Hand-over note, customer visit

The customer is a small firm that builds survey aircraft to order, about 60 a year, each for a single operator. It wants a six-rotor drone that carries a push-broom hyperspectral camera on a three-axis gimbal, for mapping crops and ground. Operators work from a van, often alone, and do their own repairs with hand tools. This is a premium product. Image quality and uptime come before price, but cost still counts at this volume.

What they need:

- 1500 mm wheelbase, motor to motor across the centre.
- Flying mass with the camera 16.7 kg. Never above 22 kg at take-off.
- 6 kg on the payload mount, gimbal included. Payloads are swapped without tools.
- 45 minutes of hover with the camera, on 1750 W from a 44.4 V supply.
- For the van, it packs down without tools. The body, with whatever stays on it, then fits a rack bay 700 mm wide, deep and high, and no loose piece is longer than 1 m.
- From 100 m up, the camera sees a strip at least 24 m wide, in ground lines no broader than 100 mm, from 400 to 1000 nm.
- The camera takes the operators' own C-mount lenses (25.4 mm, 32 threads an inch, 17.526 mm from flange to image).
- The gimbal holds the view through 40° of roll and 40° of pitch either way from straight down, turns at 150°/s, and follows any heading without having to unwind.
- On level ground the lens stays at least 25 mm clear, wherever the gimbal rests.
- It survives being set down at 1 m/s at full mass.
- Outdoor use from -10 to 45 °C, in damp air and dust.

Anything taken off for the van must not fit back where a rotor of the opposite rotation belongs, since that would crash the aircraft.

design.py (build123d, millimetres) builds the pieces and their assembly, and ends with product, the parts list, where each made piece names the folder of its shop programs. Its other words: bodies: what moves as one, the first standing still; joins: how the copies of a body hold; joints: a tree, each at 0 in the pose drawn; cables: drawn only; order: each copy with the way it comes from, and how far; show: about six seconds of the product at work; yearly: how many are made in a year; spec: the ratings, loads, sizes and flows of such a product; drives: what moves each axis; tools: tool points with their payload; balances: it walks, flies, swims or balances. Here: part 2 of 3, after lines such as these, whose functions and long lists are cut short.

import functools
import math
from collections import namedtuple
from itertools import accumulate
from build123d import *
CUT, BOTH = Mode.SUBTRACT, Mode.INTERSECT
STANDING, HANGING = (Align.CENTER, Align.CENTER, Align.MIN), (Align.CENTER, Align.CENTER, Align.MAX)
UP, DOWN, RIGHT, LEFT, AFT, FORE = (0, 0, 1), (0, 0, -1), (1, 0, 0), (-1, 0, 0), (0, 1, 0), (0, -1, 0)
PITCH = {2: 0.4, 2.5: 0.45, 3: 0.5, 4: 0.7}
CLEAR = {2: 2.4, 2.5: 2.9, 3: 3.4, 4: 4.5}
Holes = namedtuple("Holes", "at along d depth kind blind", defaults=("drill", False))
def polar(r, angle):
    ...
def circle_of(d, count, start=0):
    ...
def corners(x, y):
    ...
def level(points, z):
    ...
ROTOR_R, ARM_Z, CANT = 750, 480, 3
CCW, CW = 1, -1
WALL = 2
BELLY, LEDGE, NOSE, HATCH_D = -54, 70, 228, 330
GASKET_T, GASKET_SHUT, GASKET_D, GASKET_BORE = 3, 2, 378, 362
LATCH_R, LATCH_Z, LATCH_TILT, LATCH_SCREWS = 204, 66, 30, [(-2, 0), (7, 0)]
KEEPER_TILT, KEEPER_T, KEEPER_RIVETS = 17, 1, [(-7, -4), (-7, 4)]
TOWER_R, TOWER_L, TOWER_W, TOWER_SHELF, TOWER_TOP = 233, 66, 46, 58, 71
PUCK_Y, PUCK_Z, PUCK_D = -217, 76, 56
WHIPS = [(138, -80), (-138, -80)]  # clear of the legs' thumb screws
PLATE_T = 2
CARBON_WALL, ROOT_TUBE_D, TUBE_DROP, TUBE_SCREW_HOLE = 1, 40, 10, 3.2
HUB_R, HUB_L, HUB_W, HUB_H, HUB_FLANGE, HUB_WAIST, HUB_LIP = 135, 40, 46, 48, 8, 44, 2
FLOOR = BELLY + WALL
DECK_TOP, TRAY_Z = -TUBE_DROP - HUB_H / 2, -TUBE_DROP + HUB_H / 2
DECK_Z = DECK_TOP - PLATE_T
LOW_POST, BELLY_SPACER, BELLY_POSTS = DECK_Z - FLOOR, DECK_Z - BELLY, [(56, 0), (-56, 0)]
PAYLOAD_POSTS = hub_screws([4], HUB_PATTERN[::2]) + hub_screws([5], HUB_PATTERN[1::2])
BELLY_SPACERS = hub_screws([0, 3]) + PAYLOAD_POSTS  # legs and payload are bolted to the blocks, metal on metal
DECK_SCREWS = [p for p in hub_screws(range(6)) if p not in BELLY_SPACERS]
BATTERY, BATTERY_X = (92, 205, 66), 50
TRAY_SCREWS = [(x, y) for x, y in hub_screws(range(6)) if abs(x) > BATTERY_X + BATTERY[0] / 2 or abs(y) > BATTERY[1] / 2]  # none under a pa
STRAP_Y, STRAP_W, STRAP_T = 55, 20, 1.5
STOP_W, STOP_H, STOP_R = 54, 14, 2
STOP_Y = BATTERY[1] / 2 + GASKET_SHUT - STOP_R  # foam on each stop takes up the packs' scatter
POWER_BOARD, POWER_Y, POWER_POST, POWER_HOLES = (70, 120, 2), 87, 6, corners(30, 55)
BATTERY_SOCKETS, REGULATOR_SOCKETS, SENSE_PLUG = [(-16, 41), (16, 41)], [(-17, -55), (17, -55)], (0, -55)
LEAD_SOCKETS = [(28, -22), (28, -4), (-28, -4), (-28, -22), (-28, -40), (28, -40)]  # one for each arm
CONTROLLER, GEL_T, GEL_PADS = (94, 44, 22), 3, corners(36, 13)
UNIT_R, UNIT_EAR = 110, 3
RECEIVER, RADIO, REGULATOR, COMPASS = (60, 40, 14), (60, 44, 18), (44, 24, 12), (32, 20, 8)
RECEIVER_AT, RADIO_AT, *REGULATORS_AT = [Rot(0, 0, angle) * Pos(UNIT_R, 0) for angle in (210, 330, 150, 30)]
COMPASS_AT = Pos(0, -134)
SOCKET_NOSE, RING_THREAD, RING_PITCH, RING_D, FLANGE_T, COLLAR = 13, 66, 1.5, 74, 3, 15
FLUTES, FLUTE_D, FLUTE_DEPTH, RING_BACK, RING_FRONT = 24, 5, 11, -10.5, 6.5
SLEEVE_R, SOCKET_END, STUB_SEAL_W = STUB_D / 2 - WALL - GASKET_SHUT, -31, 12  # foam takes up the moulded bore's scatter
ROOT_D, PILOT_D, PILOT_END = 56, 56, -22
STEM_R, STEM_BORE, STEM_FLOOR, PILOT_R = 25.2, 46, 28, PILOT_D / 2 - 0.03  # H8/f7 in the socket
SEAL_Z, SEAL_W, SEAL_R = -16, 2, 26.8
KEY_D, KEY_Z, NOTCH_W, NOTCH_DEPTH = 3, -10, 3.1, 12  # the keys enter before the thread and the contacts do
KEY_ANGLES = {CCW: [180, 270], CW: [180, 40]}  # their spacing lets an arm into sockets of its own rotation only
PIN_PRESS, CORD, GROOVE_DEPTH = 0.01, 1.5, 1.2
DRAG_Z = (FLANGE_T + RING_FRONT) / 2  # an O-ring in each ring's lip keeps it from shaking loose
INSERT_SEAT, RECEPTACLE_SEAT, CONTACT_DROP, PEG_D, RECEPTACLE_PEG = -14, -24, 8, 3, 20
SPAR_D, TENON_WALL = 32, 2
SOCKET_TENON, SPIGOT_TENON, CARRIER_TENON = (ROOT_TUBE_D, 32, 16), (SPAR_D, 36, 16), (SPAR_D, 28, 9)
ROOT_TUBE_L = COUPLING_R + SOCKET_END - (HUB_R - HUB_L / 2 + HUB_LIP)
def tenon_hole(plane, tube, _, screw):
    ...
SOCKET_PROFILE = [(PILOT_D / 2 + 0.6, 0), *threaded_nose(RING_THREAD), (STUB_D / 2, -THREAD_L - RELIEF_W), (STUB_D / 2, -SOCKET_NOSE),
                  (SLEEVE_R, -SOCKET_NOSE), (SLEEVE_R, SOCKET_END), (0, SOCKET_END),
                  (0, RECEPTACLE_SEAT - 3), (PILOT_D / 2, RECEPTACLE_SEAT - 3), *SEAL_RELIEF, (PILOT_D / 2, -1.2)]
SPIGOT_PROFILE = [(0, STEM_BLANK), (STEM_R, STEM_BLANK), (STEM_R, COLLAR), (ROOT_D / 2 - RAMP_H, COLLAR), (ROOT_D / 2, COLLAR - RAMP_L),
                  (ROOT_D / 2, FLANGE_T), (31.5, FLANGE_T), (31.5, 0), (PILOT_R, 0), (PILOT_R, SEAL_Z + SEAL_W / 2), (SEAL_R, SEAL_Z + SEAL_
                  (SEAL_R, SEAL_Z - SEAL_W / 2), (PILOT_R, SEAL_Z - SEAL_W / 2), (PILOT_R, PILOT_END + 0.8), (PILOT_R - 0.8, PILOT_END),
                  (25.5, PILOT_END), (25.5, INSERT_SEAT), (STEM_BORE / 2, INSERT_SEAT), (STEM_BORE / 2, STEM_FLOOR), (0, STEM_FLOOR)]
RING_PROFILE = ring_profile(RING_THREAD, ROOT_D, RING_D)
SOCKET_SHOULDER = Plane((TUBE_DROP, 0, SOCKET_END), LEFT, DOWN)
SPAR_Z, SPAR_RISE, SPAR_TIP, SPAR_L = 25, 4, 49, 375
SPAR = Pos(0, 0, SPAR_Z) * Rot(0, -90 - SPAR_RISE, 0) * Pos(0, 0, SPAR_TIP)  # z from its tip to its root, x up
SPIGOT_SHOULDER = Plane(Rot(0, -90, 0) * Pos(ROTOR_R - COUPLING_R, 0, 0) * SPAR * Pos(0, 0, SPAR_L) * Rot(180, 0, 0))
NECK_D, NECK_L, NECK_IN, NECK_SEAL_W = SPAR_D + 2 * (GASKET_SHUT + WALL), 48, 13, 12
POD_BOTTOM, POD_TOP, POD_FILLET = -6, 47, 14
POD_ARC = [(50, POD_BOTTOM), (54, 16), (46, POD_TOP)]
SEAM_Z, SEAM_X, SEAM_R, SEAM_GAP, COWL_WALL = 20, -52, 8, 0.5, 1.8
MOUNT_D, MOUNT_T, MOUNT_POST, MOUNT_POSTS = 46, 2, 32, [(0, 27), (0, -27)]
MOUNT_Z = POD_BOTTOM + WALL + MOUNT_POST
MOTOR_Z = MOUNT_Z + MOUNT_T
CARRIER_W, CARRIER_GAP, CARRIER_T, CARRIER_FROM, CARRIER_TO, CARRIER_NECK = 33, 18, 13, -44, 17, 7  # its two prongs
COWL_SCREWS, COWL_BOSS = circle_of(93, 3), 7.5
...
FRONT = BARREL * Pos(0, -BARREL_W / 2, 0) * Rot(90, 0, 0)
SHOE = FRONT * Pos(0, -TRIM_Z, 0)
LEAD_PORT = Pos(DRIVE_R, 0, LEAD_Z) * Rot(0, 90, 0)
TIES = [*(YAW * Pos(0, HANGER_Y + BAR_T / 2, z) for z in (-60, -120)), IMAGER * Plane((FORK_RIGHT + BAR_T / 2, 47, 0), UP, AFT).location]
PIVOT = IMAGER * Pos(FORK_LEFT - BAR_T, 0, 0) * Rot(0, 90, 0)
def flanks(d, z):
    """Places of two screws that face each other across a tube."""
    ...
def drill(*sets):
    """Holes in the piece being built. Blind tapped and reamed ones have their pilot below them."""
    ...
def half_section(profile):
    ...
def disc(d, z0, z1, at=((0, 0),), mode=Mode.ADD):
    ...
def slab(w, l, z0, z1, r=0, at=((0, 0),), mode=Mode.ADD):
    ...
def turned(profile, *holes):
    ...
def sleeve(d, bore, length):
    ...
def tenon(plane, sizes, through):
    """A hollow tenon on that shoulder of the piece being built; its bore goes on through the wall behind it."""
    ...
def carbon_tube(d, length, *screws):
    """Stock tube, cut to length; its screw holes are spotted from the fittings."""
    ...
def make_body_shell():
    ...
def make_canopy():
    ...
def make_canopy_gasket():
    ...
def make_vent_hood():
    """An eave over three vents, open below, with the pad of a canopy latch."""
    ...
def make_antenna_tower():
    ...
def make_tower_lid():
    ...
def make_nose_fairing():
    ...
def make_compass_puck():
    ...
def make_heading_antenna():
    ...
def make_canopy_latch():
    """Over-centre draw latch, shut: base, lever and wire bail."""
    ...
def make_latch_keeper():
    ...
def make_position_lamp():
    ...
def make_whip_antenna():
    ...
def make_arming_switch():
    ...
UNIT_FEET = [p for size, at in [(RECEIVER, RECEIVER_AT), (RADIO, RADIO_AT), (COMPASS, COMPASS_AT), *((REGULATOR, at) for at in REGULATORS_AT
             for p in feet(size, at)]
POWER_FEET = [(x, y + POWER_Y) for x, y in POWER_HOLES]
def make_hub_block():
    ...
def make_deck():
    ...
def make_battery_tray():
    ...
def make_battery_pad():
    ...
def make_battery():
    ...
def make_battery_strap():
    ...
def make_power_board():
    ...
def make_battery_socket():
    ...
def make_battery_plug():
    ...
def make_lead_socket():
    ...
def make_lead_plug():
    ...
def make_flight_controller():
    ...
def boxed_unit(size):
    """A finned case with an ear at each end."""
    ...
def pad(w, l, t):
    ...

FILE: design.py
# ======== Arms and rotors
def key_angles(hand):
    """Where a socket's notches lie; they cant the rotor."""
    return [angle + hand * CANT for angle in KEY_ANGLES[hand]]


def peg_hole(hand):
    return Holes(level([polar(RECEPTACLE_PEG, key_angles(hand)[0])], SOCKET_END), UP, PEG_D + 0.1, RECEPTACLE_SEAT - 3 - SOCKET_END)


def make_arm_socket(hand=CCW):
    with BuildPart() as socket:
        revolve(half_section(SOCKET_PROFILE), Axis.Z)
        tenon(SOCKET_SHOULDER, SOCKET_TENON, 5)
        with Locations(*[Rot(0, 0, angle) * Pos(SLEEVE_R, 0, 0) for angle in key_angles(hand)]):
            Box(10, NOTCH_W, NOTCH_DEPTH, align=HANGING, mode=CUT)
        drill(peg_hole(hand), tenon_hole(SOCKET_SHOULDER, *SOCKET_TENON))
    return socket.part


def make_arm_socket_cw():
    return make_arm_socket(CW)


def spigot_holes(hand):
    return [*(Holes([(*polar(PILOT_R, angle), KEY_Z)], (*polar(-1, angle), 0), KEY_D - PIN_PRESS, 5.5, "ream") for angle in KEY_ANGLES[hand]),
            tenon_hole(SPIGOT_SHOULDER, *SPIGOT_TENON)]


def make_arm_spigot(hand=CCW):
    with BuildPart() as spigot:
        revolve(half_section(SPIGOT_PROFILE), Axis.Z)
        split(bisect_by=SPIGOT_SHOULDER, keep=Keep.BOTTOM)
        tenon(SPIGOT_SHOULDER, SPIGOT_TENON, 8)
        drill(*spigot_holes(hand))
    return spigot.part


def make_arm_spigot_cw():
    return make_arm_spigot(CW)


def flute_centres(d):
    return circle_of(d + FLUTE_D - 2, FLUTES)


def fluted_ring(profile, d):
    with BuildPart() as ring:
        revolve(half_section(profile), Axis.Z)
        disc(FLUTE_D, RING_FRONT - FLUTE_DEPTH, RING_FRONT, flute_centres(d), CUT)
    return ring.part


def make_lock_ring():
    return fluted_ring(RING_PROFILE, RING_D)


CONTACTS = [(CONTACT_DROP, 0)]
# Plus, then minus: the same in all six couplings, since an arm fits any socket of its own rotation
POWER_PINS, SIGNAL_PINS = [(CONTACT_DROP, 6), (CONTACT_DROP, -6)], [(CONTACT_DROP - 7, -2), (CONTACT_DROP - 7, 2)]


def make_arm_plug():
    """The keyway in its skirt takes the inner end of the key pin."""
    with BuildPart() as plug:
        disc(STEM_BORE - 0.2, INSERT_SEAT, KEY_Z + KEY_D / 2)
        disc(STEM_BORE - 3, INSERT_SEAT, 0, mode=CUT)
        slab(6, NOTCH_W, INSERT_SEAT, 0, at=[(-STEM_BORE / 2, 0)], mode=CUT)
        disc(50.9, INSERT_SEAT - 3, INSERT_SEAT)
        disc(24, RECEPTACLE_SEAT + 0.5, 0, CONTACTS)
        disc(4, RECEPTACLE_SEAT - 7, PILOT_END, POWER_PINS)
        disc(1.5, RECEPTACLE_SEAT - 5, PILOT_END, SIGNAL_PINS)
    return plug.part


def make_arm_receptacle():
    """A peg clocks it; its contacts float to meet the pins."""
    with BuildPart() as receptacle:
        disc(PILOT_D - 0.1, RECEPTACLE_SEAT - 3, RECEPTACLE_SEAT)
        disc(24, RECEPTACLE_SEAT - 11, RECEPTACLE_SEAT, CONTACTS)
        disc(PEG_D, SOCKET_END + 1, RECEPTACLE_SEAT, [(-RECEPTACLE_PEG, 0)])
        disc(4, RECEPTACLE_SEAT - 8, RECEPTACLE_SEAT, POWER_PINS, CUT)
        disc(1.5, RECEPTACLE_SEAT - 6, RECEPTACLE_SEAT, SIGNAL_PINS, CUT)
    return receptacle.part


@functools.cache
def arm_form(wall=0, neck=NECK_L, top=POD_TOP):
    """The whole pod with its neck round the spar; with a wall, the room inside it."""
    with BuildPart() as form:
        with Locations(SPAR * Pos(0, 0, neck)):
            Cylinder(NECK_D / 2 - wall, neck + NECK_IN, align=HANGING)
        with BuildSketch(Plane.XZ) as section:
            flank = Edge.make_three_point_arc(*POD_ARC)
            with Locations(flank.arc_center):
                Circle(flank.radius - wall)
            Polygon((0, POD_BOTTOM + wall), (60, POD_BOTTOM + wall), (60, top), (0, top), align=None, mode=BOTH)
            fillet(section.vertices().group_by(Axis.Y)[0].sort_by(Axis.X)[-1], POD_FILLET - wall)
        revolve(axis=Axis.Z)
    return form.part


def above_seam(gap=0):
    """The side of the pod's seam that belongs to the cowl."""
    with BuildPart() as room:
        with BuildSketch(Plane.XZ) as side:
            z = SEAM_Z + gap
            Polygon((SEAM_X, z), (70, z), (70, z + 40), (SEAM_X - 40, z + 40), align=None)
            fillet(side.vertices().group_by(Axis.Y)[0].sort_by(Axis.X)[0], SEAM_R)
        extrude(amount=70, both=True)
    return room.part


def make_arm():
    with BuildPart() as arm:
        add(arm_form())
        add(arm_form(WALL, NECK_L + 1, POD_TOP + 1), mode=CUT)
        add(above_seam(), mode=CUT)
        slab(ESC[0] + 1, ESC[1] + 1, POD_BOTTOM, POD_BOTTOM + WALL + 1, ESC_R + 0.5, mode=CUT)
        drill(*ARM_HOLES)
    return arm.part


def make_pod_cowl():
    with BuildPart() as cowl:
        add(arm_form())
        add(arm_form(COWL_WALL, NECK_L + 1, POD_TOP + 1), mode=CUT)
        add(above_seam(SEAM_GAP), mode=BOTH)
        with BuildSketch(Plane.XY.offset(MOTOR_Z)):
            with PolarLocations(47, len(COWL_SCREWS)):
                RectangleRounded(6, 7, 1)
        extrude(amount=COWL_BOSS)
        disc(1.7, MOTOR_Z, MOTOR_Z + COWL_BOSS, COWL_SCREWS, CUT)
    return cowl.part


def make_motor_carrier():
    """A fork on the spar's tip; the motor is screwed to its prongs, and the leads pass between them."""
    with BuildPart() as carrier:
        slab(CARRIER_TO + SPAR_TIP, CARRIER_W, MOUNT_Z - CARRIER_T, MOUNT_Z, 3, [((CARRIER_TO - SPAR_TIP) / 2, 0)])
        split(bisect_by=Plane(SPAR).offset(-CARRIER_NECK), keep=Keep.BOTTOM)
        with Locations(SPAR):
            Cylinder(SPAR_D / 2, CARRIER_NECK, align=HANGING)
        for z0, z1 in ((0, MOUNT_Z - CARRIER_T), (MOUNT_Z, POD_TOP)):
            slab(-2 * CARRIER_FROM, CARRIER_W + 1, z0, z1, mode=CUT)
        slab(-2 * CARRIER_FROM, CARRIER_GAP, 0, POD_TOP, 4.5, mode=CUT)
        with Locations(SPAR):
            Cylinder(CARRIER_GAP / 2 - 1, 2 * CARRIER_NECK, align=HANGING, mode=CUT)
        tenon(Plane(SPAR), CARRIER_TENON, 0)
        drill(CARRIER_HOLES, tenon_hole(Plane(SPAR), *CARRIER_TENON))
    return carrier.part


def make_motor_mount():
    """A spider under the motor, which holds the cowl and the pod's floor."""
    with BuildPart() as mount:
        with BuildSketch():
            Circle(MOUNT_D / 2)
            for points, width in ((COWL_SCREWS, 6.5), (MOUNT_POSTS, 10)):
                for x, y in points:
                    SlotCenterPoint((x / 2, y / 2), (x, y), width)
        extrude(amount=MOUNT_T)
        disc(22, 0, MOUNT_T, mode=CUT)
        for points, d in ((MOTOR_SCREWS, CLEAR[4]), (MOUNT_POSTS, CLEAR[3]), (COWL_SCREWS, 2.6)):
            disc(d, 0, MOUNT_T, points, CUT)
    return mount.part


def make_speed_controller():
    """The sleeves on its ears reach through the pod's floor to the posts, so that no screw bears on nylon."""
    with BuildPart() as esc:
        slab(*ESC[:2], 0, ESC[2], ESC_R)
        slab(ESC[0] + 3, ESC[1] + 3, 0, ESC_FLANGE, ESC_R + 1.5)
        slab(9, 2 * MOUNT_POSTS[0][1] + 9, 0, ESC_FLANGE, 4)
        disc(5, 0, ESC_FLANGE + WALL, MOUNT_POSTS)
        disc(CLEAR[3], 0, ESC_FLANGE + WALL, MOUNT_POSTS, CUT)
        slab(54, 2, 0, 5, at=[(0, y) for y in range(-14, 15, 4)], mode=CUT)
    return esc.part


def make_motor_base():
    with BuildPart() as base:
        disc(46, 0, 6)
        disc(29, 6, 22)
        with Locations((0, 0, 14)):
            with PolarLocations(19, 6):
                Box(11, 3, 8)
        with Locations((0, 0, MOTOR_STACK_Z)):
            add(sleeve(52, 48, MOTOR_STACK))
        disc(21, 0, 22, mode=CUT)
        disc(24, 0, MOTOR_BEARINGS[0] + 6, mode=CUT)
        disc(24, MOTOR_BEARINGS[1], 22, mode=CUT)
        disc(4, 0, 6, MOTOR_SCREWS, CUT)
    return base.part


def wound_stator(bore, d, stack, teeth, coil, overhang):
    """Laminated yoke with a coil on each tooth."""
    yoke, tip = bore / 2 + 2.5, d / 2
    with BuildPart() as stator:
        with BuildSketch():
            Circle(yoke)
            with PolarLocations((yoke + tip) / 2, teeth):
                Rectangle(tip - yoke + 1, coil / 2)
            with PolarLocations(tip, teeth):
                Rectangle(1.6, math.pi * d / teeth - 1.2)
            Circle(tip, mode=BOTH)
            Circle(bore / 2, mode=CUT)
        extrude(amount=stack)
        with Locations((0, 0, stack / 2)):
            with PolarLocations((yoke + tip - 1) / 2, teeth):
                Box(tip - yoke - 1.6, coil, stack + 2 * overhang)
    return stator.part


def magnet_ring(bore, d, length, poles):
    """Steel ring with its magnets."""
    with BuildPart() as ring:
        with BuildSketch():
            Circle(d / 2)
            Circle(d / 2 - 1.2, mode=CUT)
            with PolarLocations(bore / 2, poles):
                Rectangle((d - bore) / 2 - 0.6, 0.8 * math.pi * bore / poles, align=(Align.MIN, Align.CENTER))
        extrude(amount=length)
    return ring.part


def make_motor_bell():
    r, rim, top = MOTOR_D / 2, MOTOR_STACK_Z + MOTOR_STACK + 1, MOTOR_H + PROP_HUB_T + PROP_PLATE_T
    with BuildPart() as bell:
        revolve(half_section([(0, 0.8), (7.5, 0.8), (7.5, 2), (6, 2), (6, 22), (7.5, 22), (7.5, 23), (16, 23), (16, 25), (r - 4, 24), (r - 2, rim), (r, rim),
                              (r, 24.5), (r - 2, 26.5), (18, 27), (17, MOTOR_H), (PROP_PILOT / 2 - 0.02, MOTOR_H), (PROP_PILOT / 2 - 0.02, top - 0.5),
                              (PROP_PILOT / 2 - 0.5, top), (0, top)]), Axis.Z)
        with BuildSketch(Plane.XY.offset(22)):
            with PolarLocations(30, 8):
                RectangleRounded(14, 15, 5)
        extrude(amount=6, mode=CUT)
        disc(3, 23, MOTOR_H, PROP_SCREWS, CUT)
    return bell.part


@functools.cache
def make_propeller_ccw():
    with BuildPart() as blade:
        for r, chord, angle, t, height in BLADE_ROWS:
            with BuildSketch(Plane.YZ.offset(r) * Pos(min(chord / 2, 0.3 * chord + 5.5), height) * Rot(0, 0, angle)):
                with BuildLine():
                    foil = Spline((-chord, 0.2), (-0.65 * chord, 0.55 * t), (-0.28 * chord, 0.75 * t), (-0.06 * chord, 0.4 * t), (0, 0),
                                  (-0.06 * chord, -0.22 * t), (-0.28 * chord, -0.25 * t), (-0.65 * chord, -0.12 * t), (-chord, -0.2))
                    Line(foil @ 1, foil @ 0)
                make_face()
        loft()
    with BuildPart() as propeller:
        disc(38, 0, PROP_HUB_T)
        with PolarLocations(0, 2):
            add(blade.part)
        disc(PROP_PILOT, 0, PROP_HUB_T, mode=CUT)
        disc(3.2, 0, PROP_HUB_T, PROP_SCREWS, CUT)
    return propeller.part


def make_propeller_cw():
    with BuildPart() as propeller:
        mirror(make_propeller_ccw(), Plane.XZ)
    return propeller.part


PROP_PLATE_HOLES = Holes(level(PROP_SCREWS, PROP_PLATE_T), DOWN, CLEAR[3], PROP_PLATE_T)


def make_hub_plate():
    return turned(PROP_PLATE_PROFILE, PROP_PLATE_HOLES)


# ======== Legs
def make_leg_socket():
    with BuildPart() as socket:
        slab(LEG_BLOCK_L, LEG_FLANGE_W, -LEG_FLANGE_T, 0, 5, [(LEG_OFFSET, 0)])
        slab(LEG_BLOCK_L, LEG_BLOCK_W, -LEG_MOUTH - 10, 0, 5, [(LEG_OFFSET, 0)])
        slab(*LEG_BOSS, -LEG_MOUTH - 10, 0, 2, [(LEG_OFFSET, LEG_BOSS[1] / 2)])
        split(bisect_by=LEANING.offset(-LEG_MOUTH))
        with Locations(LEANING.location * Pos(-LEG_INNER, 0, -LEG_STEP)):
            Box(30, 2 * LEG_BLOCK_W, LEG_MOUTH, align=(Align.MAX, Align.CENTER, Align.MAX), mode=CUT)
        with Locations(LEANING.offset(-LEG_SEAT)):
            Cylinder(STRUT_D / 2 + 0.05, LEG_MOUTH, align=HANGING, mode=CUT)
        with Locations(LEANING.offset(-LEG_MOUTH)):
            Cone(STRUT_D / 2 + 0.55, STRUT_D / 2 - 0.45, 1, align=STANDING, mode=CUT)
        with Locations(*[LEANING.location * Pos(s * (LEG_JAW_W + LEG_SLIT) / 2, -STRUT_D / 4, -LEG_MOUTH) for s in (1, -1)]):
            Box(LEG_SLIT, LEG_BLOCK_W, LEG_JAW, align=(Align.CENTER, Align.MAX, Align.MIN), mode=CUT)
        drill(LEG_FLANGE_HOLES, *LEG_LOCK_HOLES)
    return socket.part


def make_strut():
    with BuildPart() as strut:
        add(sleeve(STRUT_D, STRUT_D - 2 * TUBE_WALL, STRUT_L))
        drill(*STRUT_HOLES)
    return strut.part


def make_skid():
    return sleeve(SKID_D, SKID_D - 2 * TUBE_WALL, SKID_L)


def make_skid_tee():
    with BuildPart() as tee:
        with BuildSketch(Plane.XZ):
            with BuildLine():
                x, z = polar(TEE_R, -14)
                Polyline((x, z), (TEE_D / 2, TEE_SHOULDER - 3), (TEE_D / 2, TEE_SHOULDER), (-TEE_D / 2, TEE_SHOULDER), (-TEE_D / 2, TEE_SHOULDER - 3), (-x, z))
                ThreePointArc((-x, z), (0, -TEE_R), (x, z))
            make_face()
        extrude(amount=TEE_L / 2, both=True)
        slab(TEE_D, TEE_D, TEE_SHOULDER, TEE_TOP, 11)
        disc(STRUT_D + 0.1, TEE_SEAT, TEE_TOP, mode=CUT)
        Cylinder(SKID_D / 2 + 0.05, TEE_L, rotation=(90, 0, 0), mode=CUT)
        drill(*TEE_HOLES)
    return tee.part


def make_skid_cap():
    with BuildPart() as cap:
        disc(2 * SKID_Z, 5 - CAP_L, 5)
        fillet(cap.edges().sort_by(Axis.Z)[-1], 7)
        fillet(cap.edges().sort_by(Axis.Z)[0], 3)
        disc(SKID_D - 0.5, 5 - CAP_L, 0, mode=CUT)
    return cap.part


# ======== Payload mount
PAYLOAD_SCREWS = [(x, y - GIMBAL_Y) for x, y in PAYLOAD_POSTS]
DAMPER_HOLES = Holes(level(DAMPERS, 0), UP, 4, PAYLOAD_T, "tap")


def make_payload_plate():
    with BuildPart() as plate:
        with BuildSketch():
            Polygon(*sorted(PAYLOAD_SCREWS + DAMPERS[:2], key=lambda p: math.atan2(p[1], p[0])), align=None)
            offset(amount=8)
        extrude(amount=PAYLOAD_T)
        slab(120, 44, 0, PAYLOAD_T, 21, [(0, -6)], CUT)
        slab(52, 78, 0, PAYLOAD_T, 8, [(0, -7)], CUT)
        disc(CLEAR[4], 0, PAYLOAD_T, PAYLOAD_SCREWS, CUT)
        drill(DAMPER_HOLES)
    return plate.part


def make_damper():
    with BuildPart() as damper:
        disc(20, -DAMPER_H, 0)
        with Locations((0, 0, -DAMPER_H / 2)):
            Torus(13.5, 5, mode=CUT)
        disc(4, 0, PAYLOAD_T - 0.5)
        disc(4, -DAMPER_H, 6.5 - DAMPER_H, mode=CUT)
    return damper.part


def make_damper_plate():
    with BuildPart() as plate:
        slab(2 * DAMPERS[0][0] + 18, 2 * DAMPERS[0][1] + 18, 0, DAMPER_PLATE_T, 9)
        disc(28, 0, DAMPER_PLATE_T, mode=CUT)
        disc(60, 0, DAMPER_PLATE_T, circle_of(124, 4), CUT)
        disc(CLEAR[4], 0, DAMPER_PLATE_T, DAMPERS, CUT)
        disc(CLEAR[3], 0, DAMPER_PLATE_T, RELEASE_SCREWS, CUT)
    return plate.part


def make_grommet():
    r = LEAD_HOLE / 2
    return turned([(r - 2, -1.5), (r + 1.5, -1.5), (r + 1.5, 0), (r, 0), (r, WALL), (r + 1.5, WALL), (r + 1.5, WALL + 1.5), (r - 2, WALL + 1.5)])


def make_release_socket():
    return turned(RELEASE_SOCKET_PROFILE, *RELEASE_SOCKET_HOLES)


def make_release_spigot():
    with BuildPart() as spigot:
        revolve(half_section(RELEASE_SPIGOT_PROFILE), Axis.Z)
        slab(8, NOTCH_W, -RELEASE_PILOT, -4, at=[(-RELEASE_BORE / 2, 0)], mode=CUT)  # clocks the plug
        drill(*RELEASE_SPIGOT_HOLES, *SLIP_HOLES)
    return spigot.part


def make_release_ring():
    return fluted_ring(RELEASE_RING_PROFILE, RELEASE_D)


def make_payload_receptacle():
    with BuildPart() as receptacle:
        disc(RELEASE_BORE - 0.1, -13, -10)
        disc(PEG_D, 0.2 - RELEASE_H, -13, [RELEASE_PEG])
        disc(1.5, -10, -RELEASE_PILOT, circle_of(16, 8))
    return receptacle.part


def make_payload_plug():
    with BuildPart() as plug:
        disc(31.9, -RELEASE_PILOT, -4)
        slab(4, KEY_D, -RELEASE_PILOT, -4, at=[(-16, 0)])
        disc(12, -4, -2)
    return plug.part


# ======== Gimbal
def make_drive_housing():
    return turned(HOUSING_PROFILE, *HOUSING_HOLES)


def make_drive_bell():
    return turned(BELL_PROFILE, BELL_HOLES)

def make_drive_shaft():
    return turned(SHAFT_PROFILE)


def make_preload_nut():
    with BuildPart() as nut:
        revolve(half_section(NUT_PROFILE), Axis.Z)
        Box(20, NUT_FLATS, 20, mode=BOTH)
    return nut.part


def make_drive_cover():
    with BuildPart() as cover:
        revolve(half_section(COVER_PROFILE), Axis.Z)
        with BuildSketch(Plane.XY.offset(COVER_FLOOR)):
            Rectangle(DRIVE_D + 2, BAR_W + 0.2)
            with PolarLocations(math.hypot(*COVER_SCREWS[0]) + 3, 4, 45):
                SlotCenterToCenter(6, 5.6)
        extrude(amount=BAR_T, mode=CUT)
        drill(*COVER_HOLES)
    return cover.part


def bush(bore):
    r = BUSH_D / 2 + 0.08
    return turned([(bore / 2, -BUSH_L), (r, -BUSH_L), (r, 0), (r + 1, 0), (r + 1, 1), (bore / 2, 1)])


def make_slip_ring():
    """The capsule; it hangs in the release spigot, and its rotor turns with the yaw shaft."""
    top = DRIVE_L - COVER_PILOT
    with BuildPart() as capsule:
        disc(SLIP_D, SLIP_Z, SLIP_Z + SLIP_L)
        slab(SLIP_D + 1, 26, top - 1.5, top, 5)
        disc(CLEAR[2], top - 1.5, top, SLIP_SCREWS, CUT)
        disc(SLIP_STUB + 0.1, SLIP_Z, SLIP_Z + SLIP_L - 2, mode=CUT)
    return capsule.part


def make_slip_ring_rotor():
    with BuildPart() as rotor:
        disc(SLIP_STUB, SHAFT_TOP - 5, SLIP_Z + SLIP_L - 2.1)
    return rotor.part


def make_stop_post():
    with BuildPart() as post:
        disc(ROLL_POST_D, 0, ROLL_POST_L)
        slab(2, ROLL_POST_D, 4, 10, at=[(4.5, 0), (-4.5, 0)], mode=CUT)
        disc(4, -6, 0)
    return post.part


def make_cable_tie():
    """Drawn tight round a link and its leads."""
    with BuildPart() as tie:
        with BuildSketch():
            loop = [*corners(BAR_W / 2, BAR_T / 2)[:3], (-2.4, -6.4), (2.4, -6.4), (BAR_W / 2, -BAR_T / 2)]
            offset(Polygon(*loop, align=None), 0.9)
            with Locations((7, -6.2)):
                Rectangle(4, 3.5, rotation=17)
            Polygon(*loop, align=None, mode=CUT)
        extrude(amount=1.25, both=True)
    return tie.part


def make_driver_board():
    with BuildPart() as board:
        add(sleeve(DRIVER_D, DRIVER_BORE, DRIVER_T))
        disc(2.2, 0, DRIVER_T, DRIVER_SCREWS, CUT)
    return board.part


def bar_outline(plane, *points):
    """A bar of even thickness along a centre line with rounded knees."""
    with BuildSketch(plane) as outline:
        with BuildLine():
            FilletPolyline(*points, radius=16)
        trace(line_width=BAR_T)
    return outline.sketch


def make_hanging_arm():
    y, z = HANGER_Y + BAR_T / 2, -BAR_T / 2
    with BuildPart() as arm:
        extrude(bar_outline(Plane.YZ, (HANGER_NOSE, z), (y - HANGER_KNEE, z), (y, z - HANGER_KNEE), (y, -ROLL_DROP - 22)), BAR_W / 2, both=True)
        drill(*HANGER_HOLES)
    return arm.part


def make_fork():
    right, left, back = FORK_RIGHT + BAR_T / 2, FORK_LEFT - BAR_T / 2, FORK_BACK - BAR_T / 2
    with BuildPart() as fork:
        extrude(bar_outline(Plane.XY, (right, -22), (right, back - FORK_KNEE), (right - FORK_KNEE, back), (left + FORK_KNEE, back),
                            (left, back - FORK_KNEE), (left, -10)), BAR_W / 2, both=True)
        with Locations(Plane((FORK_LEFT - BAR_T, 0, 0), z_dir=RIGHT)):
            add(turned(PIVOT_BORE), mode=CUT)
        drill(*FORK_HOLES)
    return fork.part


def make_cradle():
    front = CRADLE_FACE - CRADLE_T
    with BuildPart() as cradle:
        with BuildSketch(Plane.XZ.offset(-CHEEK_BACK)):
            RectangleRounded(CRADLE_W, CRADLE_H, 2)
            for x, z, length in BALANCE_SLOTS:
                with Locations((x, z)):
                    SlotOverall(length, CLEAR[3], mode=CUT)
        extrude(amount=CHEEK_BACK - front)
        slab(CRADLE_W - 2 * CHEEK_T, 2 * BARREL_W, -CRADLE_H / 2, CRADLE_H / 2, at=[(0, CRADLE_FACE + BARREL_W)], mode=CUT)
        with BuildSketch(Plane.YZ.offset(-CRADLE_W / 2)):
            with BuildLine(mode=Mode.PRIVATE):
                swing = CenterArc((0, 0), PITCH_STOP_R, -PITCH_RANGE[1], PITCH_RANGE[1] - PITCH_RANGE[0])
            SlotArc(swing, STOP_SLEEVE_D + 0.8)
        extrude(amount=CHEEK_T, mode=CUT)
        drill(*CRADLE_HOLES, PIVOT_THREAD, PIVOT_RECESS)
    return cradle.part


def make_inertial_sensor():
    with BuildPart() as sensor:
        slab(15, 14, 0, 4, 1.5)
        disc(2.2, 0, 4, IMU_SCREWS, CUT)
    return sensor.part


# ======== Imager
def make_imager_body():
    with BuildPart() as body:
        slab(BARREL_W, BARREL_W, BARREL_BOTTOM, BARREL_TOP)
        chamfer(body.edges().filter_by(Axis.Z), BARREL_EDGE)
        slab(STRIP_W + 0.4, 2 * STRIP_T, BARREL_BOTTOM, BARREL_TOP, at=[(0, -BARREL_W / 2)], mode=CUT)
        revolve(half_section([(0, BARREL_BOTTOM), *BARREL_BORE, (0, BARREL_TOP)]), Axis.Z, mode=CUT)
        drill(*BARREL_HOLES, GRATING_PORT)
    return body.part


GRATING_PORT = Holes([(0, STRIP_T - BARREL_W / 2, -5)], AFT, 10, 7)  # the grating is turned to the slit and bonded through it


def make_port_cover():
    z, (run, rise) = STRIP_T / 2, polar(STRIP_TAB, 45)
    with BuildPart() as cover:
        with BuildSketch(Plane.YZ):
            with BuildLine():
                FilletPolyline((BARREL_BOTTOM + 0.5, z), (STRIP_KNEE, z), (STRIP_KNEE + run, z + rise), radius=STRIP_BEND + z)
            trace(line_width=STRIP_T)
        extrude(amount=STRIP_W / 2, both=True)
        disc(CLEAR[3], 0, STRIP_T, [(0, z) for z in STRIP_SCREWS], CUT)
    return cover.part


SHOE_HOLES = Holes([(0, z, SHOE_T) for z in IMAGER_SCREWS], DOWN, 3, SHOE_T, "tap")


def make_balance_shoe():
    with BuildPart() as shoe:
        with BuildSketch():
            SlotOverall(SHOE_L, SHOE_W, rotation=90)
            with Locations(*[(0, z) for z in STRIP_SCREWS]):
                SlotCenterToCenter(2 * SHOE_TRAVEL, 3.6, rotation=90, mode=CUT)
        extrude(amount=SHOE_T)
        drill(SHOE_HOLES)
    return shoe.part


def make_lens_mount():
    return turned(LENS_MOUNT_PROFILE)


def spacer_profile(length):
    r = OPTIC_D / 2 - 0.04
    return [(13, 0), (r - 0.3, 0), (r, 0.3), (r, length - 0.3), (r - 0.3, length), (13, length)]


def make_long_spacer():
    return turned(spacer_profile(LONG_SPACER))


def make_short_spacer():
    return turned(spacer_profile(SHORT_SPACER))


def make_retaining_ring():
    return turned(RETAINER_PROFILE, RETAINER_HOLES)


def make_slit():
    with BuildPart() as slit:
        disc(OPTIC_D - 0.1, 0, SLIT_T)
        disc(16, 0.5, SLIT_T, mode=CUT)
        slab(SLIT_L, 0.3, 0, SLIT_T, mode=CUT)
        slab(SLIT_PIN + 0.04, 7, 0, SLIT_T, at=[(0, -OPTIC_D / 2)], mode=CUT)  # keyway
    return slit.part


def make_achromat():
    r = OPTIC_D / 2 - 0.05
    with BuildPart() as lens:
        with BuildSketch(Plane.XZ):
            with BuildLine():
                Polyline((0, ACHROMAT_T + 2.5), (0, 0), (r, 0), (r, ACHROMAT_T), (12.5, ACHROMAT_T))
                TangentArc((0, ACHROMAT_T + 2.5), (12.5, ACHROMAT_T), tangent=(1, 0))
            make_face()
        revolve(axis=Axis.Z)
    return lens.part


def make_grating():
    """Prism, grating and prism, cemented in a cell."""
    with BuildPart() as grating:
        with BuildSketch(Plane.YZ):
            Polygon((-14, 1), (14, 7), (14, GRATING_T - 7), (-14, GRATING_T - 1), align=None)
        extrude(amount=14, both=True)
        disc(27, 0, GRATING_T, mode=BOTH)
        add(sleeve(OPTIC_D - 0.1, 26, GRATING_T))
    return grating.part


def make_objective():
    with BuildPart() as lens:
        disc(LENS_D - 3, -LENS_L, 0)
        for z0, z1 in ((-12, -3), (-30, -16), (-LENS_L, -38)):  # iris ring, focus ring, filter rim
            disc(LENS_D, z0, z1)
        disc(C_THREAD, 0, 4)
        disc(29, -LENS_L, 4 - LENS_L, mode=CUT)
        with Locations((-LENS_D / 2, 0, -7.5), (-LENS_D / 2, 0, -23)):  # their locking screws
            Cylinder(1.75, 8, rotation=(0, 90, 0))
    return lens.part


def head_room(width, z0, z1):
    """The room in the head, round its four corner bosses."""
    with BuildSketch(Plane.XY.offset(z0)) as room:
        Rectangle(width, width)
        with Locations(*corners(HEAD_W / 2, HEAD_W / 2)):
            Rectangle(20, 20, mode=CUT)
        fillet(room.vertices(), 3.5)
    extrude(room.sketch, z1 - z0, mode=CUT)


def make_head_base():
    with BuildPart() as base:
        for z, width in ((0, BARREL_W), (BASE_H, BARREL_W + (HEAD_W - BARREL_W) * BASE_H / TAPER_H)):
            with BuildSketch(Plane.XY.offset(z)):
                Rectangle(width, width)
        loft()
        slab(HEAD_W, HEAD_W, 0, BASE_H, HEAD_R, mode=BOTH)
        for width, floor in BASE_POCKETS[:-1]:
            slab(width, width, floor, BASE_H, 3.5, mode=CUT)
        head_room(*BASE_POCKETS[-1], BASE_H)
        disc(6.5, 0, BASE_H - 5, HEAD_SCREWS, CUT)
        drill(*BASE_HOLES, BASE_PORT)
    return base.part


def make_head_band():
    """The nylon frame between base and lid; it carries the computer."""
    with BuildPart() as band:
        slab(HEAD_W + 1, HEAD_W + 1, 0, BAND_H, HEAD_R + 0.5)
        head_room(HEAD_W - 3, 0, BAND_H)
        slab(12, 12, BAND_H - 6, BAND_H, 3, corners(26, 26))
        disc(CLEAR[3], 0, BAND_H, HEAD_SCREWS, CUT)
        disc(1.7, 0, BAND_H, COMPUTER_SCREWS, CUT)
    return band.part


def make_head_lid():
    with BuildPart() as lid:
        slab(HEAD_W, HEAD_W, 0, LID_H, HEAD_R)
        chamfer(lid.edges().group_by(Axis.Z)[-1], 1)
        head_room(HEAD_W - 2 * LID_WALL, 0, LID_H - LID_WALL)
        slab(6, DATA_PORT[0], 0, DATA_PORT[1], at=[(-HEAD_W / 2, 0)], mode=CUT)
        drill(LID_HOLES)
    return lid.part


def make_data_cap():
    with BuildPart() as cap:
        slab(LID_WALL, DATA_PORT[0] + 0.3, 0, DATA_PORT[1], at=[((LID_WALL - HEAD_W) / 2, 0)])
        slab(1, DATA_PORT[0] + 3, 0, DATA_PORT[1] + 1.5, at=[(-HEAD_W / 2 - 0.5, 0)])
        slab(6, 8.5, 2.45, 5.15, at=[(4 - HEAD_W / 2, 0)])
    return cap.part


def make_detector():
    """Its wide holes let it be turned and shifted onto the slit's image."""
    with BuildPart() as detector:
        slab(*DETECTOR, 0, 3, 2)
        slab(20, 20, 3, 12, 1)
        slab(11.3, 7.03, SENSOR_Z - DETECTOR_Z, 0)
        disc(3.2, 0, 3, DETECTOR_SCREWS, CUT)
    return detector.part


def make_focus_shim():
    with BuildPart() as shim:
        slab(*DETECTOR, 0, SHIM_T, 2)
        slab(17, 13, 0, SHIM_T, 1, mode=CUT)
        disc(CLEAR[2], 0, SHIM_T, DETECTOR_SCREWS, CUT)
    return shim.part


def make_computer():
    with BuildPart() as computer:
        slab(63, 54, 0, 1.6, 3, [(-4.5, 0)])
        slab(26, 26, 1.6, SPREADER_TOP, 1)  # heat spreader
        slab(36, 9, 1.6, 5, at=[(0, -20)])  # drive
        slab(7.5, 9.5, 1.6, 5.6, at=[(-32.25, 0)])
        slab(7, 8.4, 2.5, 5.1, at=[(-33, 0)], mode=CUT)  # USB-C, for the survey data
        slab(18, 5, -1.65, 0, at=[(0, 6), (0, -12)])  # flat sockets for the bus and the detector
        disc(2.4, 0, 1.6, COMPUTER_SCREWS, CUT)
    return computer.part


# ======== Standard parts
HEADS = {"ISO4762": {2: (3.8, 2, 1.5), 2.5: (4.5, 2.5, 2), 3: (5.5, 3, 2.5), 4: (7, 4, 3)}, "ISO7380": {3: (5.7, 1.65, 2), 4: (7.6, 2.2, 2.5)},
         "TAPPING": {2.2: (4.2, 1.8, 1.4)}}


@functools.cache
def screw(kind, d, length):
    across, high, key = HEADS[kind][d]
    with BuildPart() as piece:
        disc(across, 0, high)
        fillet(piece.edges().sort_by(Axis.Z)[-1], high * {"ISO4762": 0.1, "ISO7380": 0.85, "TAPPING": 0.45}[kind])
        disc(d, -length, 0)
        chamfer(piece.edges().sort_by(Axis.Z)[0], 0.12 * d)
        with BuildSketch(Plane.XY.offset(high)):
            RegularPolygon(key / 2, 6, major_radius=False)
        extrude(amount=-0.55 * high, mode=CUT)
    return piece.part


def hexagon(flats, length, thread, stud=0):
    """A nut or spacer; with a stud, a male-female spacer."""
    with BuildPart() as piece:
        with BuildSketch():
            RegularPolygon(flats / 2, 6, major_radius=False)
        extrude(amount=length)
        disc(thread, 1 if stud else 0, length, mode=CUT)
        if stud:
            disc(thread, -stud, 0)
    return piece.part


def shoulder_screw(shoulder, head):
    """Shoulder of 4 f9 and an M3 thread."""
    with BuildPart() as piece:
        disc(7, 0, head)
        fillet(piece.edges().sort_by(Axis.Z)[-1], 0.8)
        disc(3.98, -shoulder, 0)
        disc(3, -shoulder - 4, -shoulder)
        with BuildSketch(Plane.XY.offset(head)):
            RegularPolygon(1, 6, major_radius=False)
        extrude(amount=-1.4, mode=CUT)
    return piece.part


def make_thumb_screw():
    with BuildPart() as piece:
        disc(8, 0, 6)
        disc(16, 6, 9.5)
        disc(1.5, 6, 9.5, circle_of(16.6, 20), CUT)
        disc(4, -THUMB_L, 0)
    return piece.part


def rivet(d, grip):
    return turned([(0, 0.6 * d), (0.5 * d, 0.45 * d), (0.875 * d, 0), (d / 2, 0), (d / 2, -grip), (0.875 * d, -grip),
                   (0.5 * d, -grip - 0.45 * d), (0, -grip - 0.6 * d)])


def dowel(d, length):
    with BuildPart() as pin:
        disc(d, 0, length)
        chamfer(pin.edges().filter_by(GeomType.CIRCLE), 0.3)
    return pin.part


def o_ring(bore, cord):
    with BuildPart() as piece:
        Torus((bore + cord) / 2, cord / 2)
    return piece.part


def each(places, piece, *spots):
    """Copies of a piece in each place, at each spot there (a point or a location)."""
    spots = [s if isinstance(s, Location) else Pos(*s) for s in spots] or [Pos()]
    return [place * s * piece for place in places for s in spots]


def under(points, z):
    """Spots for pieces that go in from below."""
    return [Pos(x, y, z) * FLIP for x, y in points]


def on_top(d, *places):
    """Spots for screws that go into a tube from its +x side."""
    return [Pos(d / 2, 0, z) * Rot(0, 90, 0) for z in places]


SPAR_SCREWS, ROOT_TUBE_SCREWS = (CARRIER_TENON[2], SPAR_L - SPIGOT_TENON[2]), (SOCKET_TENON[2], ROOT_TUBE_L + HUB_LIP - HUB_L / 2)
# Slit, spacer, collimator, spacer, grating, spacer, focusing lens, spacer, retaining ring: where each begins.
OPTICS = list(accumulate([SLIT_Z, SLIT_T, LONG_SPACER, ACHROMAT_T, SHORT_SPACER, GRATING_T, SHORT_SPACER, ACHROMAT_T, LONG_SPACER]))
WASHER_T = 0.8

if __name__ == "__main__":
    arm, cowl, cap, regulator, achromat = make_arm(), make_pod_cowl(), make_skid_cap(), boxed_unit(REGULATOR), make_achromat()
    button, cap_head = functools.partial(screw, "ISO7380"), functools.partial(screw, "ISO4762")
    tapping, washer = screw("TAPPING", 2.2, 6.5), sleeve(9, 4.3, WASHER_T)
    skid_aft, skid_fore = flanks(SKID_L, 0)
    sensor = IMAGER * Pos(IMU_AT[0], CRADLE_FACE, IMU_AT[1]) * Rot(-90, 0, 0)
    key = Pos(-31.5, 0, KEY_Z) * Rot(0, 90, 0)
    assembly = Compound(children=[
        HUB * make_body_shell(),  # Body shell-1
        CANOPY * make_canopy(),  # Canopy-1
        HUB * Pos(0, 0, LEDGE) * make_canopy_gasket(),  # Canopy gasket-1
        *each(HOODS, make_vent_hood()),  # Vent hood
        *each(HOODS, make_canopy_latch(), LATCH),  # Canopy latch
        *each([hood * LATCH for hood in HOODS], tapping, *level(LATCH_SCREWS, 1.5)),  # Latch screw
        *each([CANOPY], make_latch_keeper(), *KEEPERS),  # Latch keeper
        *each([CANOPY * keeper for keeper in KEEPERS], rivet(2, 3), *level(KEEPER_RIVETS, KEEPER_T)),  # Keeper rivet
        *each(TOWERS, make_antenna_tower()),  # Antenna tower
        *each(TOWERS, make_heading_antenna(), (-4, 0, TOWER_SHELF)),  # Heading antenna
        *each(TOWERS, make_tower_lid(), (0, 0, TOWER_TOP)),  # Tower lid
        HUB * Pos(0, PUCK_Y, 0) * make_nose_fairing(),  # Nose fairing-1
        HUB * Pos(0, PUCK_Y, PUCK_Z) * make_compass_puck(),  # Compass puck-1
        *each([HUB], make_position_lamp(), *LAMPS),  # Position lamp
        *each([HUB], make_whip_antenna(), *level(WHIPS, BELLY)),  # Whip antenna
        *each([HUB], hexagon(8, 2, 6.35), *level(WHIPS, FLOOR)),  # Antenna nut
        HUB * Pos(0, NOSE, 0) * Rot(-90, 0, 0) * make_arming_switch(),  # Arming switch-1
        HUB * Pos(0, NOSE, 0) * Rot(-90, 0, 0) * hexagon(10, 2, 7),  # Switch nut-1

        *each([HUB], hexagon(7, LOW_POST, 4), *level(BELLY_POSTS, FLOOR)),  # Deck post
        *each([HUB], washer, *under(BELLY_POSTS, BELLY)),  # Belly washer
        *each([HUB], button(4, 8), *under(BELLY_POSTS, BELLY - WASHER_T)),  # Belly screw
        *each([HUB], sleeve(10, 4.3, BELLY_SPACER), *level(BELLY_SPACERS, BELLY)),  # Belly spacer
        HUB * Pos(0, 0, DECK_Z) * make_deck(),  # Deck-1
        *each([HUB], button(4, 8), *level(BELLY_POSTS, DECK_TOP)),  # Deck screw
        *each(BLOCKS, make_hub_block()),  # Hub block
        *each([HUB], button(4, 8), *under(DECK_SCREWS, DECK_Z)),  # Block screw
        *each(ROOT_TUBES, carbon_tube(ROOT_TUBE_D, ROOT_TUBE_L, *ROOT_TUBE_SCREWS)),  # Root tube
        *each(ROOT_TUBES, button(3, 4), *on_top(HUB_WAIST, ROOT_TUBE_SCREWS[1])),  # Tube screw
        HUB * Pos(0, 0, TRAY_Z) * make_battery_tray(),  # Battery tray-1
        *each([HUB * side for side in SIDES], make_battery_pad(), Pos(0, STOP_Y + STOP_R, TRAY_Z + 9) * Rot(90, 0, 0)),  # Battery pad
        *each([HUB], button(4, 8), *level(TRAY_SCREWS, TRAY_Z + PLATE_T)),  # Tray screw
        *each([HUB], make_battery(), *level([(-BATTERY_X, 0), (BATTERY_X, 0)], TRAY_Z + PLATE_T)),  # Battery
        *each([HUB], make_battery_strap(), *level(corners(BATTERY_X, STRAP_Y), TRAY_Z)),  # Battery strap
        *each([DECK], hexagon(5.5, POWER_POST, 3, 4), *POWER_FEET),  # Board post
        POWER * make_power_board(),  # Power board-1
        *each([POWER], button(3, 6), *level(POWER_HOLES, POWER_BOARD[2])),  # Board screw
        *each([POWER], make_battery_socket(), *level(BATTERY_SOCKETS, POWER_BOARD[2])),  # Battery socket
        *each([POWER], make_battery_plug(), *level(BATTERY_SOCKETS, POWER_BOARD[2])),  # Battery plug
        *each([POWER], make_lead_socket(), *level(LEAD_SOCKETS, POWER_BOARD[2])),  # Lead socket
        *each([POWER], make_lead_plug(), *level(LEAD_SOCKETS, POWER_BOARD[2])),  # Lead plug
        *each([DECK], pad(14, 14, GEL_T), *GEL_PADS),  # Gel pad
        DECK * Pos(0, 0, GEL_T) * make_flight_controller(),  # Flight controller-1
        DECK * RECEIVER_AT * boxed_unit(RECEIVER),  # Navigation receiver-1
        DECK * RADIO_AT * boxed_unit(RADIO),  # Radio link-1
        DECK * COMPASS_AT * boxed_unit(COMPASS),  # Compass-1
        *each([DECK], regulator, REGULATORS_AT[0]),  # Avionics regulator
        *each([DECK], regulator, REGULATORS_AT[1]),  # Payload regulator
        *each([DECK], button(3, 6), *level(UNIT_FEET, UNIT_EAR)),  # Unit screw

        *each(SOCKETS[::2], make_arm_socket()),  # Arm socket
        *each(SOCKETS[1::2], make_arm_socket_cw()),  # Arm socket CW
        *each(ROOT_TUBES, button(3, 4), *on_top(ROOT_TUBE_D, ROOT_TUBE_SCREWS[0])),  # Socket screw
        *each(SOCKETS, sleeve(2 * (SLEEVE_R + GASKET_T), 2 * SLEEVE_R, STUB_SEAL_W), (0, 0, SOCKET_END + 1)),  # Stub seal
        *each(COUPLINGS, make_arm_receptacle()),  # Arm receptacle
        *each(COUPLINGS[::2], make_arm_spigot()),  # Arm spigot
        *each(COUPLINGS[1::2], make_arm_spigot_cw()),  # Arm spigot CW
        *each(COUPLINGS, dowel(KEY_D, 10), key),  # Key pin
        *each([place * Rot(0, 0, KEY_ANGLES[(-1) ** k][1] - 180) for k, place in enumerate(COUPLINGS)], dowel(KEY_D, 8), key),  # Coding pin
        *each(COUPLINGS, o_ring(53, CORD), (0, 0, SEAL_Z)),  # Spigot O-ring
        *each(COUPLINGS, make_arm_plug()),  # Arm plug
        *each(COUPLINGS, make_lock_ring()),  # Lock ring
        *each(COUPLINGS, o_ring(ROOT_D, CORD), (0, 0, DRAG_Z)),  # Lock O-ring
        *each(PODS[:4], arm),  # Arm
        *each(PODS[4:], arm),  # Front arm
        *each(SPARS, sleeve(SPAR_D + 2 * GASKET_SHUT, SPAR_D, NECK_SEAL_W), (0, 0, NECK_L - NECK_SEAL_W - 1)),  # Neck seal
        *each(SPARS, carbon_tube(SPAR_D, SPAR_L, *SPAR_SCREWS)),  # Spar
        *each(SPARS, button(3, 4), *on_top(SPAR_D, *SPAR_SCREWS)),  # Spar screw
        *each(PODS, make_motor_carrier()),  # Motor carrier
        *each(PODS[:4], cowl),  # Pod cowl
        *each(PODS[4:], cowl),  # Front pod cowl
        *each(PODS, make_motor_mount(), (0, 0, MOUNT_Z)),  # Motor mount
        *each(PODS, tapping, *under(COWL_SCREWS, MOUNT_Z)),  # Cowl screw
        *each(PODS, sleeve(8, 3, MOUNT_POST), *under(MOUNT_POSTS, MOUNT_Z)),  # Mount post
        *each(PODS, button(3, 8), *level(MOUNT_POSTS, MOTOR_Z)),  # Mount screw
        *each(PODS, make_speed_controller(), (0, 0, ESC_Z)),  # Speed controller
        *each(PODS, button(3, 10), *under(MOUNT_POSTS, ESC_Z)),  # Pod screw
        *each(PODS, cap_head(4, 20), *under(MOTOR_SCREWS, MOUNT_Z - CARRIER_T)),  # Motor screw
        *each(MOTORS, make_motor_base()),  # Motor base
        *each(MOTORS, wound_stator(52, 78.4, MOTOR_STACK, 36, 4.4, 2), (0, 0, MOTOR_STACK_Z)),  # Motor stator
        *each(MOTORS, sleeve(24, 16, 6), *[(0, 0, z) for z in MOTOR_BEARINGS]),  # Motor bearing outer
        *each(ROTORS, sleeve(15.9, 12, 6), *[(0, 0, z) for z in MOTOR_BEARINGS]),  # Motor bearing inner
        *each(ROTORS, magnet_ring(79, MOTOR_D, MOTOR_STACK + 2, 42), (0, 0, MOTOR_STACK_Z - 1)),  # Motor rotor
        *each(ROTORS, make_motor_bell()),  # Motor bell
        *each(ROTORS[::2], make_propeller_ccw(), (0, 0, MOTOR_H)),  # Propeller CCW
        *each(ROTORS[1::2], make_propeller_cw(), (0, 0, MOTOR_H)),  # Propeller CW
        *each(ROTORS, make_hub_plate(), (0, 0, MOTOR_H + PROP_HUB_T)),  # Hub plate
        *each(ROTORS, button(3, 14), *level(PROP_SCREWS, MOTOR_H + PROP_HUB_T + PROP_PLATE_T)),  # Hub screw

        *each(LEG_ROOTS, make_leg_socket()),  # Leg socket
        *each(LEG_ROOTS, cap_head(4, 35), *under(LEG_SCREWS, -LEG_FLANGE_T)),  # Leg screw
        *each(LEGS, make_thumb_screw(), Pos(0, -LEG_BLOCK_W / 2, LEG_L - LEG_LOCK) * Rot(90, 0, 0)),  # Thumb screw
        *each(LEGS, make_strut(), (0, 0, TEE_SEAT)),  # Strut
        *each(LEGS, make_skid_tee()),  # Skid tee
        *each(LEGS, button(3, 30), flanks(TEE_D, TEE_SCREW_Z)[1]),  # Tee screw
        *each(LEGS, make_skid(), skid_aft * FLIP),  # Skid
        *each(LEGS[:1], cap, skid_fore) + each(LEGS[1:], cap, skid_aft),  # Front skid cap
        *each(LEGS[:1], cap, skid_aft) + each(LEGS[1:], cap, skid_fore),  # Rear skid cap

        PAYLOAD * make_payload_plate(),  # Payload plate-1

        *each([PAYLOAD], button(4, 30), *under(PAYLOAD_SCREWS, 0)),  # Payload screw
        HUB * Pos(0, GIMBAL_Y, BELLY) * make_grommet(),  # Grommet-1
        *each([PAYLOAD], make_damper(), *DAMPERS),  # Damper
        DAMPED * make_damper_plate(),  # Damper plate-1
        *each([DAMPED], button(4, 8), *under(DAMPERS, 0)),  # Damper screw
        RELEASE * make_release_socket(),  # Release socket-1
        *each([DAMPED], button(3, 8), *level(RELEASE_SCREWS, DAMPER_PLATE_T)),  # Release screw
        RELEASE * make_payload_receptacle(),  # Payload receptacle-1
        RELEASE * make_payload_plug(),  # Payload plug-1
        RELEASE * make_release_spigot(),  # Release spigot-1
        RELEASE * Pos(*RELEASE_KEY, -RELEASE_PIN_OUT) * dowel(KEY_D, RELEASE_PIN_L),  # Release pin-1
        RELEASE * make_release_ring(),  # Release ring-1
        RELEASE * Pos(0, 0, DRAG_Z) * o_ring(DRIVE_D, CORD),  # Release O-ring-1
        *each([RELEASE], cap_head(2.5, 20), *under(COVER_SCREWS, 2.6)),  # Neck screw
        DRIVES[0] * make_slip_ring(),  # Slip ring-1
        YAW * make_slip_ring_rotor(),  # Slip ring rotor-1
        YAW * Pos(0, 0, SHAFT_TOP - 5) * sleeve(SHAFT_BORE + 0.2, SLIP_STUB - 0.1, 4),  # Slip ring sleeve-1
        *each(DRIVES[:1], cap_head(2, 6), *under(SLIP_SCREWS, DRIVE_L - COVER_PILOT - 1.5)),  # Slip ring screw

        *each(DRIVES, make_drive_housing()),  # Drive housing
        *each(DRIVES, wound_stator(23, 41, STACK, 18, 4.4, END_TURNS), (0, 0, STATOR_Z)),  # Gimbal stator
        *each(DRIVES, sleeve(19, 13, 5), *[(0, 0, z) for z in DRIVE_BEARINGS]),  # Drive bearing outer
        *each(OUTPUTS, sleeve(12.9, 10, 5), *[(0, 0, z) for z in DRIVE_BEARINGS]),  # Drive bearing inner
        *each(OUTPUTS, make_drive_bell()),  # Drive bell
        *each(OUTPUTS, magnet_ring(41.6, 46.95, STACK, 22), (0, 0, STATOR_Z)),  # Gimbal rotor
        *each(OUTPUTS, make_drive_shaft()),  # Drive shaft
        *each(OUTPUTS, make_preload_nut(), (0, 0, NUT_Z)),  # Preload nut
        *each(OUTPUTS, sleeve(*MAGNET), (0, 0, NUT_Z + NUT_T)),  # Encoder magnet
        DRIVES[0] * LEAD_PORT * bush(0),  # Blanking plug-1
        *each(DRIVES[1:], bush(BUSH_BORE), LEAD_PORT),  # Lead bush
        *each(DRIVES, sleeve(4, 2.2, DRIVER_POST), *level(DRIVER_SCREWS, DRIVE_FLOOR)),  # Driver spacer
        *each(DRIVES, make_driver_board(), (0, 0, DRIVE_FLOOR + DRIVER_POST)),  # Driver board
        *each(DRIVES, cap_head(2, 6), *level(DRIVER_SCREWS, DRIVER_TOP)),  # Driver screw
        *each(DRIVES[1:], make_drive_cover(), (0, 0, DRIVE_L)),  # Drive cover
        *each(DRIVES[1:], cap_head(2.5, 10), *level(COVER_SCREWS, DRIVE_L + COVER_FLOOR)),  # Cover screw
        YAW * make_hanging_arm(),  # Hanging arm-1
        IMAGER * make_fork(),  # Fork-1
        *each(TIES, make_cable_tie()),  # Cable tie
        IMAGER * make_cradle(),  # Cradle-1
        *each(OUTPUTS[:2], button(3, 12), *under(FLANGE_SCREWS, -BAR_T)),  # Output screw
        *each(DRIVES[1:], button(3, 12), *level(FLANGE_SCREWS, DRIVE_L + COVER_T)),  # Link screw
        *each([TILT], button(3, 10), *under(FLANGE_SCREWS, -CHEEK_T)),  # Cradle screw
        PIVOT * Pos(0, 0, 2) * sleeve(9, 5.7, 4),  # Pivot bearing outer-1
        PIVOT * Pos(0, 0, 2) * sleeve(5.6, 4, 4),  # Pivot bearing inner-1
        PIVOT * FLIP * shoulder_screw(PIVOT_SHOULDER, 2),  # Pivot pin-1
        PIVOT * Pos(0, PITCH_STOP_R, 0) * FLIP * button(3, 14),  # Stop screw-1
        PIVOT * Pos(0, PITCH_STOP_R, BAR_T) * sleeve(STOP_SLEEVE_D, 2.8, 7),  # Pitch buffer-1
        *each([ROLL], make_stop_post(), *ROLL_STOPS),  # Stop post
        *each([ROLL], sleeve(ROLL_POST_D + 3, ROLL_POST_D - 0.2, 8), *level(ROLL_STOPS, ROLL_POST_L - 8)),  # Roll buffer
        sensor * make_inertial_sensor(),  # Inertial sensor-1
        *each([sensor], cap_head(2, 8), *level(IMU_SCREWS, 4)),  # Sensor screw

        BARREL * make_imager_body(),  # Imager body-1
        FRONT * Pos(0, 0, -STRIP_T) * make_port_cover(),  # Port cover-1
        SHOE * make_balance_shoe(),  # Balance shoe-1
        *each([FRONT], button(3, 10), *[(0, z, SHOE_T) for z in STRIP_SCREWS]),  # Port screw
        *each([SHOE], button(3, 8), *[(0, z, SHOE_T + CRADLE_T) for z in IMAGER_SCREWS]),  # Balance screw
        BARREL * Pos(0, 0, LENS_Z) * make_lens_mount(),  # Lens mount-1
        BARREL * Pos(0, 0, LENS_Z) * make_objective(),  # Objective-1
        BARREL * Pos(0, 0, OPTICS[0]) * make_slit(),  # Slit-1
        FRONT * Pos(0, SLIT_Z + SLIT_T / 2, -STRIP_T - 8.1) * dowel(SLIT_PIN, 8),  # Slit pin-1
        *each([BARREL], make_long_spacer(), (0, 0, OPTICS[1]), (0, 0, OPTICS[7])),  # Long spacer
        BARREL * Pos(0, 0, OPTICS[2]) * achromat,  # Collimator-1
        *each([BARREL], make_short_spacer(), (0, 0, OPTICS[3]), (0, 0, OPTICS[5])),  # Short spacer
        BARREL * Pos(0, 0, OPTICS[4]) * make_grating(),  # Grating-1
        BARREL * Pos(0, 0, OPTICS[7]) * FLIP * achromat,  # Focusing lens-1
        BARREL * Pos(0, 0, OPTICS[8]) * make_retaining_ring(),  # Retaining ring-1
        BARREL * Pos(0, 0, BARREL_TOP) * make_head_base(),  # Head base-1
        *each([BARREL], button(3, 8), *level(BASE_SCREWS, BARREL_TOP + BASE_FLOOR)),  # Base screw
        BARREL * Pos(0, 0, DETECTOR_Z - SHIM_T) * make_focus_shim(),  # Focus shim-1
        BARREL * Pos(0, 0, DETECTOR_Z) * make_detector(),  # Detector-1
        BARREL * Pos(0, 0, SENSOR_Z - FILTER_T) * pad(13, 9, FILTER_T),  # Order filter-1
        *each([BARREL], sleeve(5, 2.2, 0.3), *level(DETECTOR_SCREWS, DETECTOR_Z + 3)),  # Detector washer
        *each([BARREL], cap_head(2, 8), *level(DETECTOR_SCREWS, DETECTOR_Z + 3.3)),  # Detector screw
        BARREL * Pos(*HEAD_PORT, BARREL_TOP + BASE_POCKETS[1][1] - 9.5) * sleeve(BUSH_D + 0.2, BUSH_BORE, 10),  # Head bush-1
        BARREL * Pos(0, 0, BAND_Z) * make_head_band(),  # Head band-1
        BARREL * Pos(0, 0, LID_Z) * make_computer(),  # Computer-1
        *each([BARREL], tapping, *level(COMPUTER_SCREWS, LID_Z + 1.6)),  # Computer screw
        BARREL * Pos(0, 0, LID_Z + SPREADER_TOP) * pad(26, 26, THERMAL_PAD_T),  # Computer thermal pad-1
        BARREL * Pos(0, 0, LID_Z) * make_head_lid(),  # Head lid-1
        BARREL * Pos(0, 0, LID_Z) * make_data_cap(),  # Data cap-1
        *each([BARREL], cap_head(3, 20), *under(HEAD_SCREWS, BAND_Z - 5)),  # Head screw
    ])


# ======== Pieces
ALU, BLACK, SILVER = "aluminium 6061-T6", "#1b1c1f anodised aluminium", "anodised aluminium"
ORANGE, GLOSS, NYLON, DARK = "#f28218 paint", "#15161a paint", "black plastic", "#2a2b2e blackened stainless steel"
ROTOR_MOTOR = "brushless outrunner motor 8613, 100 rpm/V, 48 V 1200 W, 36 slots 42 poles, two 6901 bearings"
GIMBAL_MOTOR = "frameless brushless gimbal motor 4110, 12 V 2.5 A, 18 slots 22 poles"
SLIP_RING = "capsule slip ring 12.5 mm, 12 x 2 A"


def made(finish, *names, material=ALU, folder=None):
    return {name: {"folder": folder or name.lower().replace(" ", "_"), "material": material, "finish": finish} for name in names}


def bought(what, finish, grams, material=None, threads=(), **more):
    return {"bought": what, "finish": finish, "grams": grams, **({"material": material} if material else {}), "threads": list(threads), **more}


def thread(d, z0, z1, at=((0, 0),), male=False, pitch=None):
    return [{"male": male, "d": d, "pitch": pitch or PITCH[d], "from": [x, y, z0], "to": [x, y, z1]} for x, y in at]


def standard(size, *names, finish="stainless steel"):
    locked = size.startswith(("ISO7380", "ISO4762"))
    return {name: {"bought": size + " with thread lock patch" * locked, "finish": finish} for name in names}


PIECES = {
    **made(GLOSS, "Body shell", "Arm", material="PA6"), **made(ORANGE, "Front arm", material="PA6", folder="arm"),
    **made(ORANGE, "Canopy", material="ASA"), **made("black foam", "Canopy gasket", "Battery pad", material="foam"),  # closed-cell EPDM
    **made(ORANGE, "Pod cowl", material="PA12"), **made(GLOSS, "Front pod cowl", material="PA12", folder="pod_cowl"),
    **made(GLOSS, "Vent hood", "Antenna tower", "Tower lid", "Nose fairing", "Head band", material="PA12"),
    **made(BLACK, "Deck", "Hub block", "Arm socket", "Arm socket CW", "Arm spigot", "Arm spigot CW", "Motor carrier", "Motor mount", "Hub plate", "Leg socket",
           "Payload plate", "Damper plate", "Release socket", "Release spigot", "Release ring", "Drive housing", "Drive bell", "Drive cover",
           "Hanging arm", "Fork", "Cradle", "Focus shim", "Lens mount", "Long spacer", "Short spacer", "Retaining ring"),
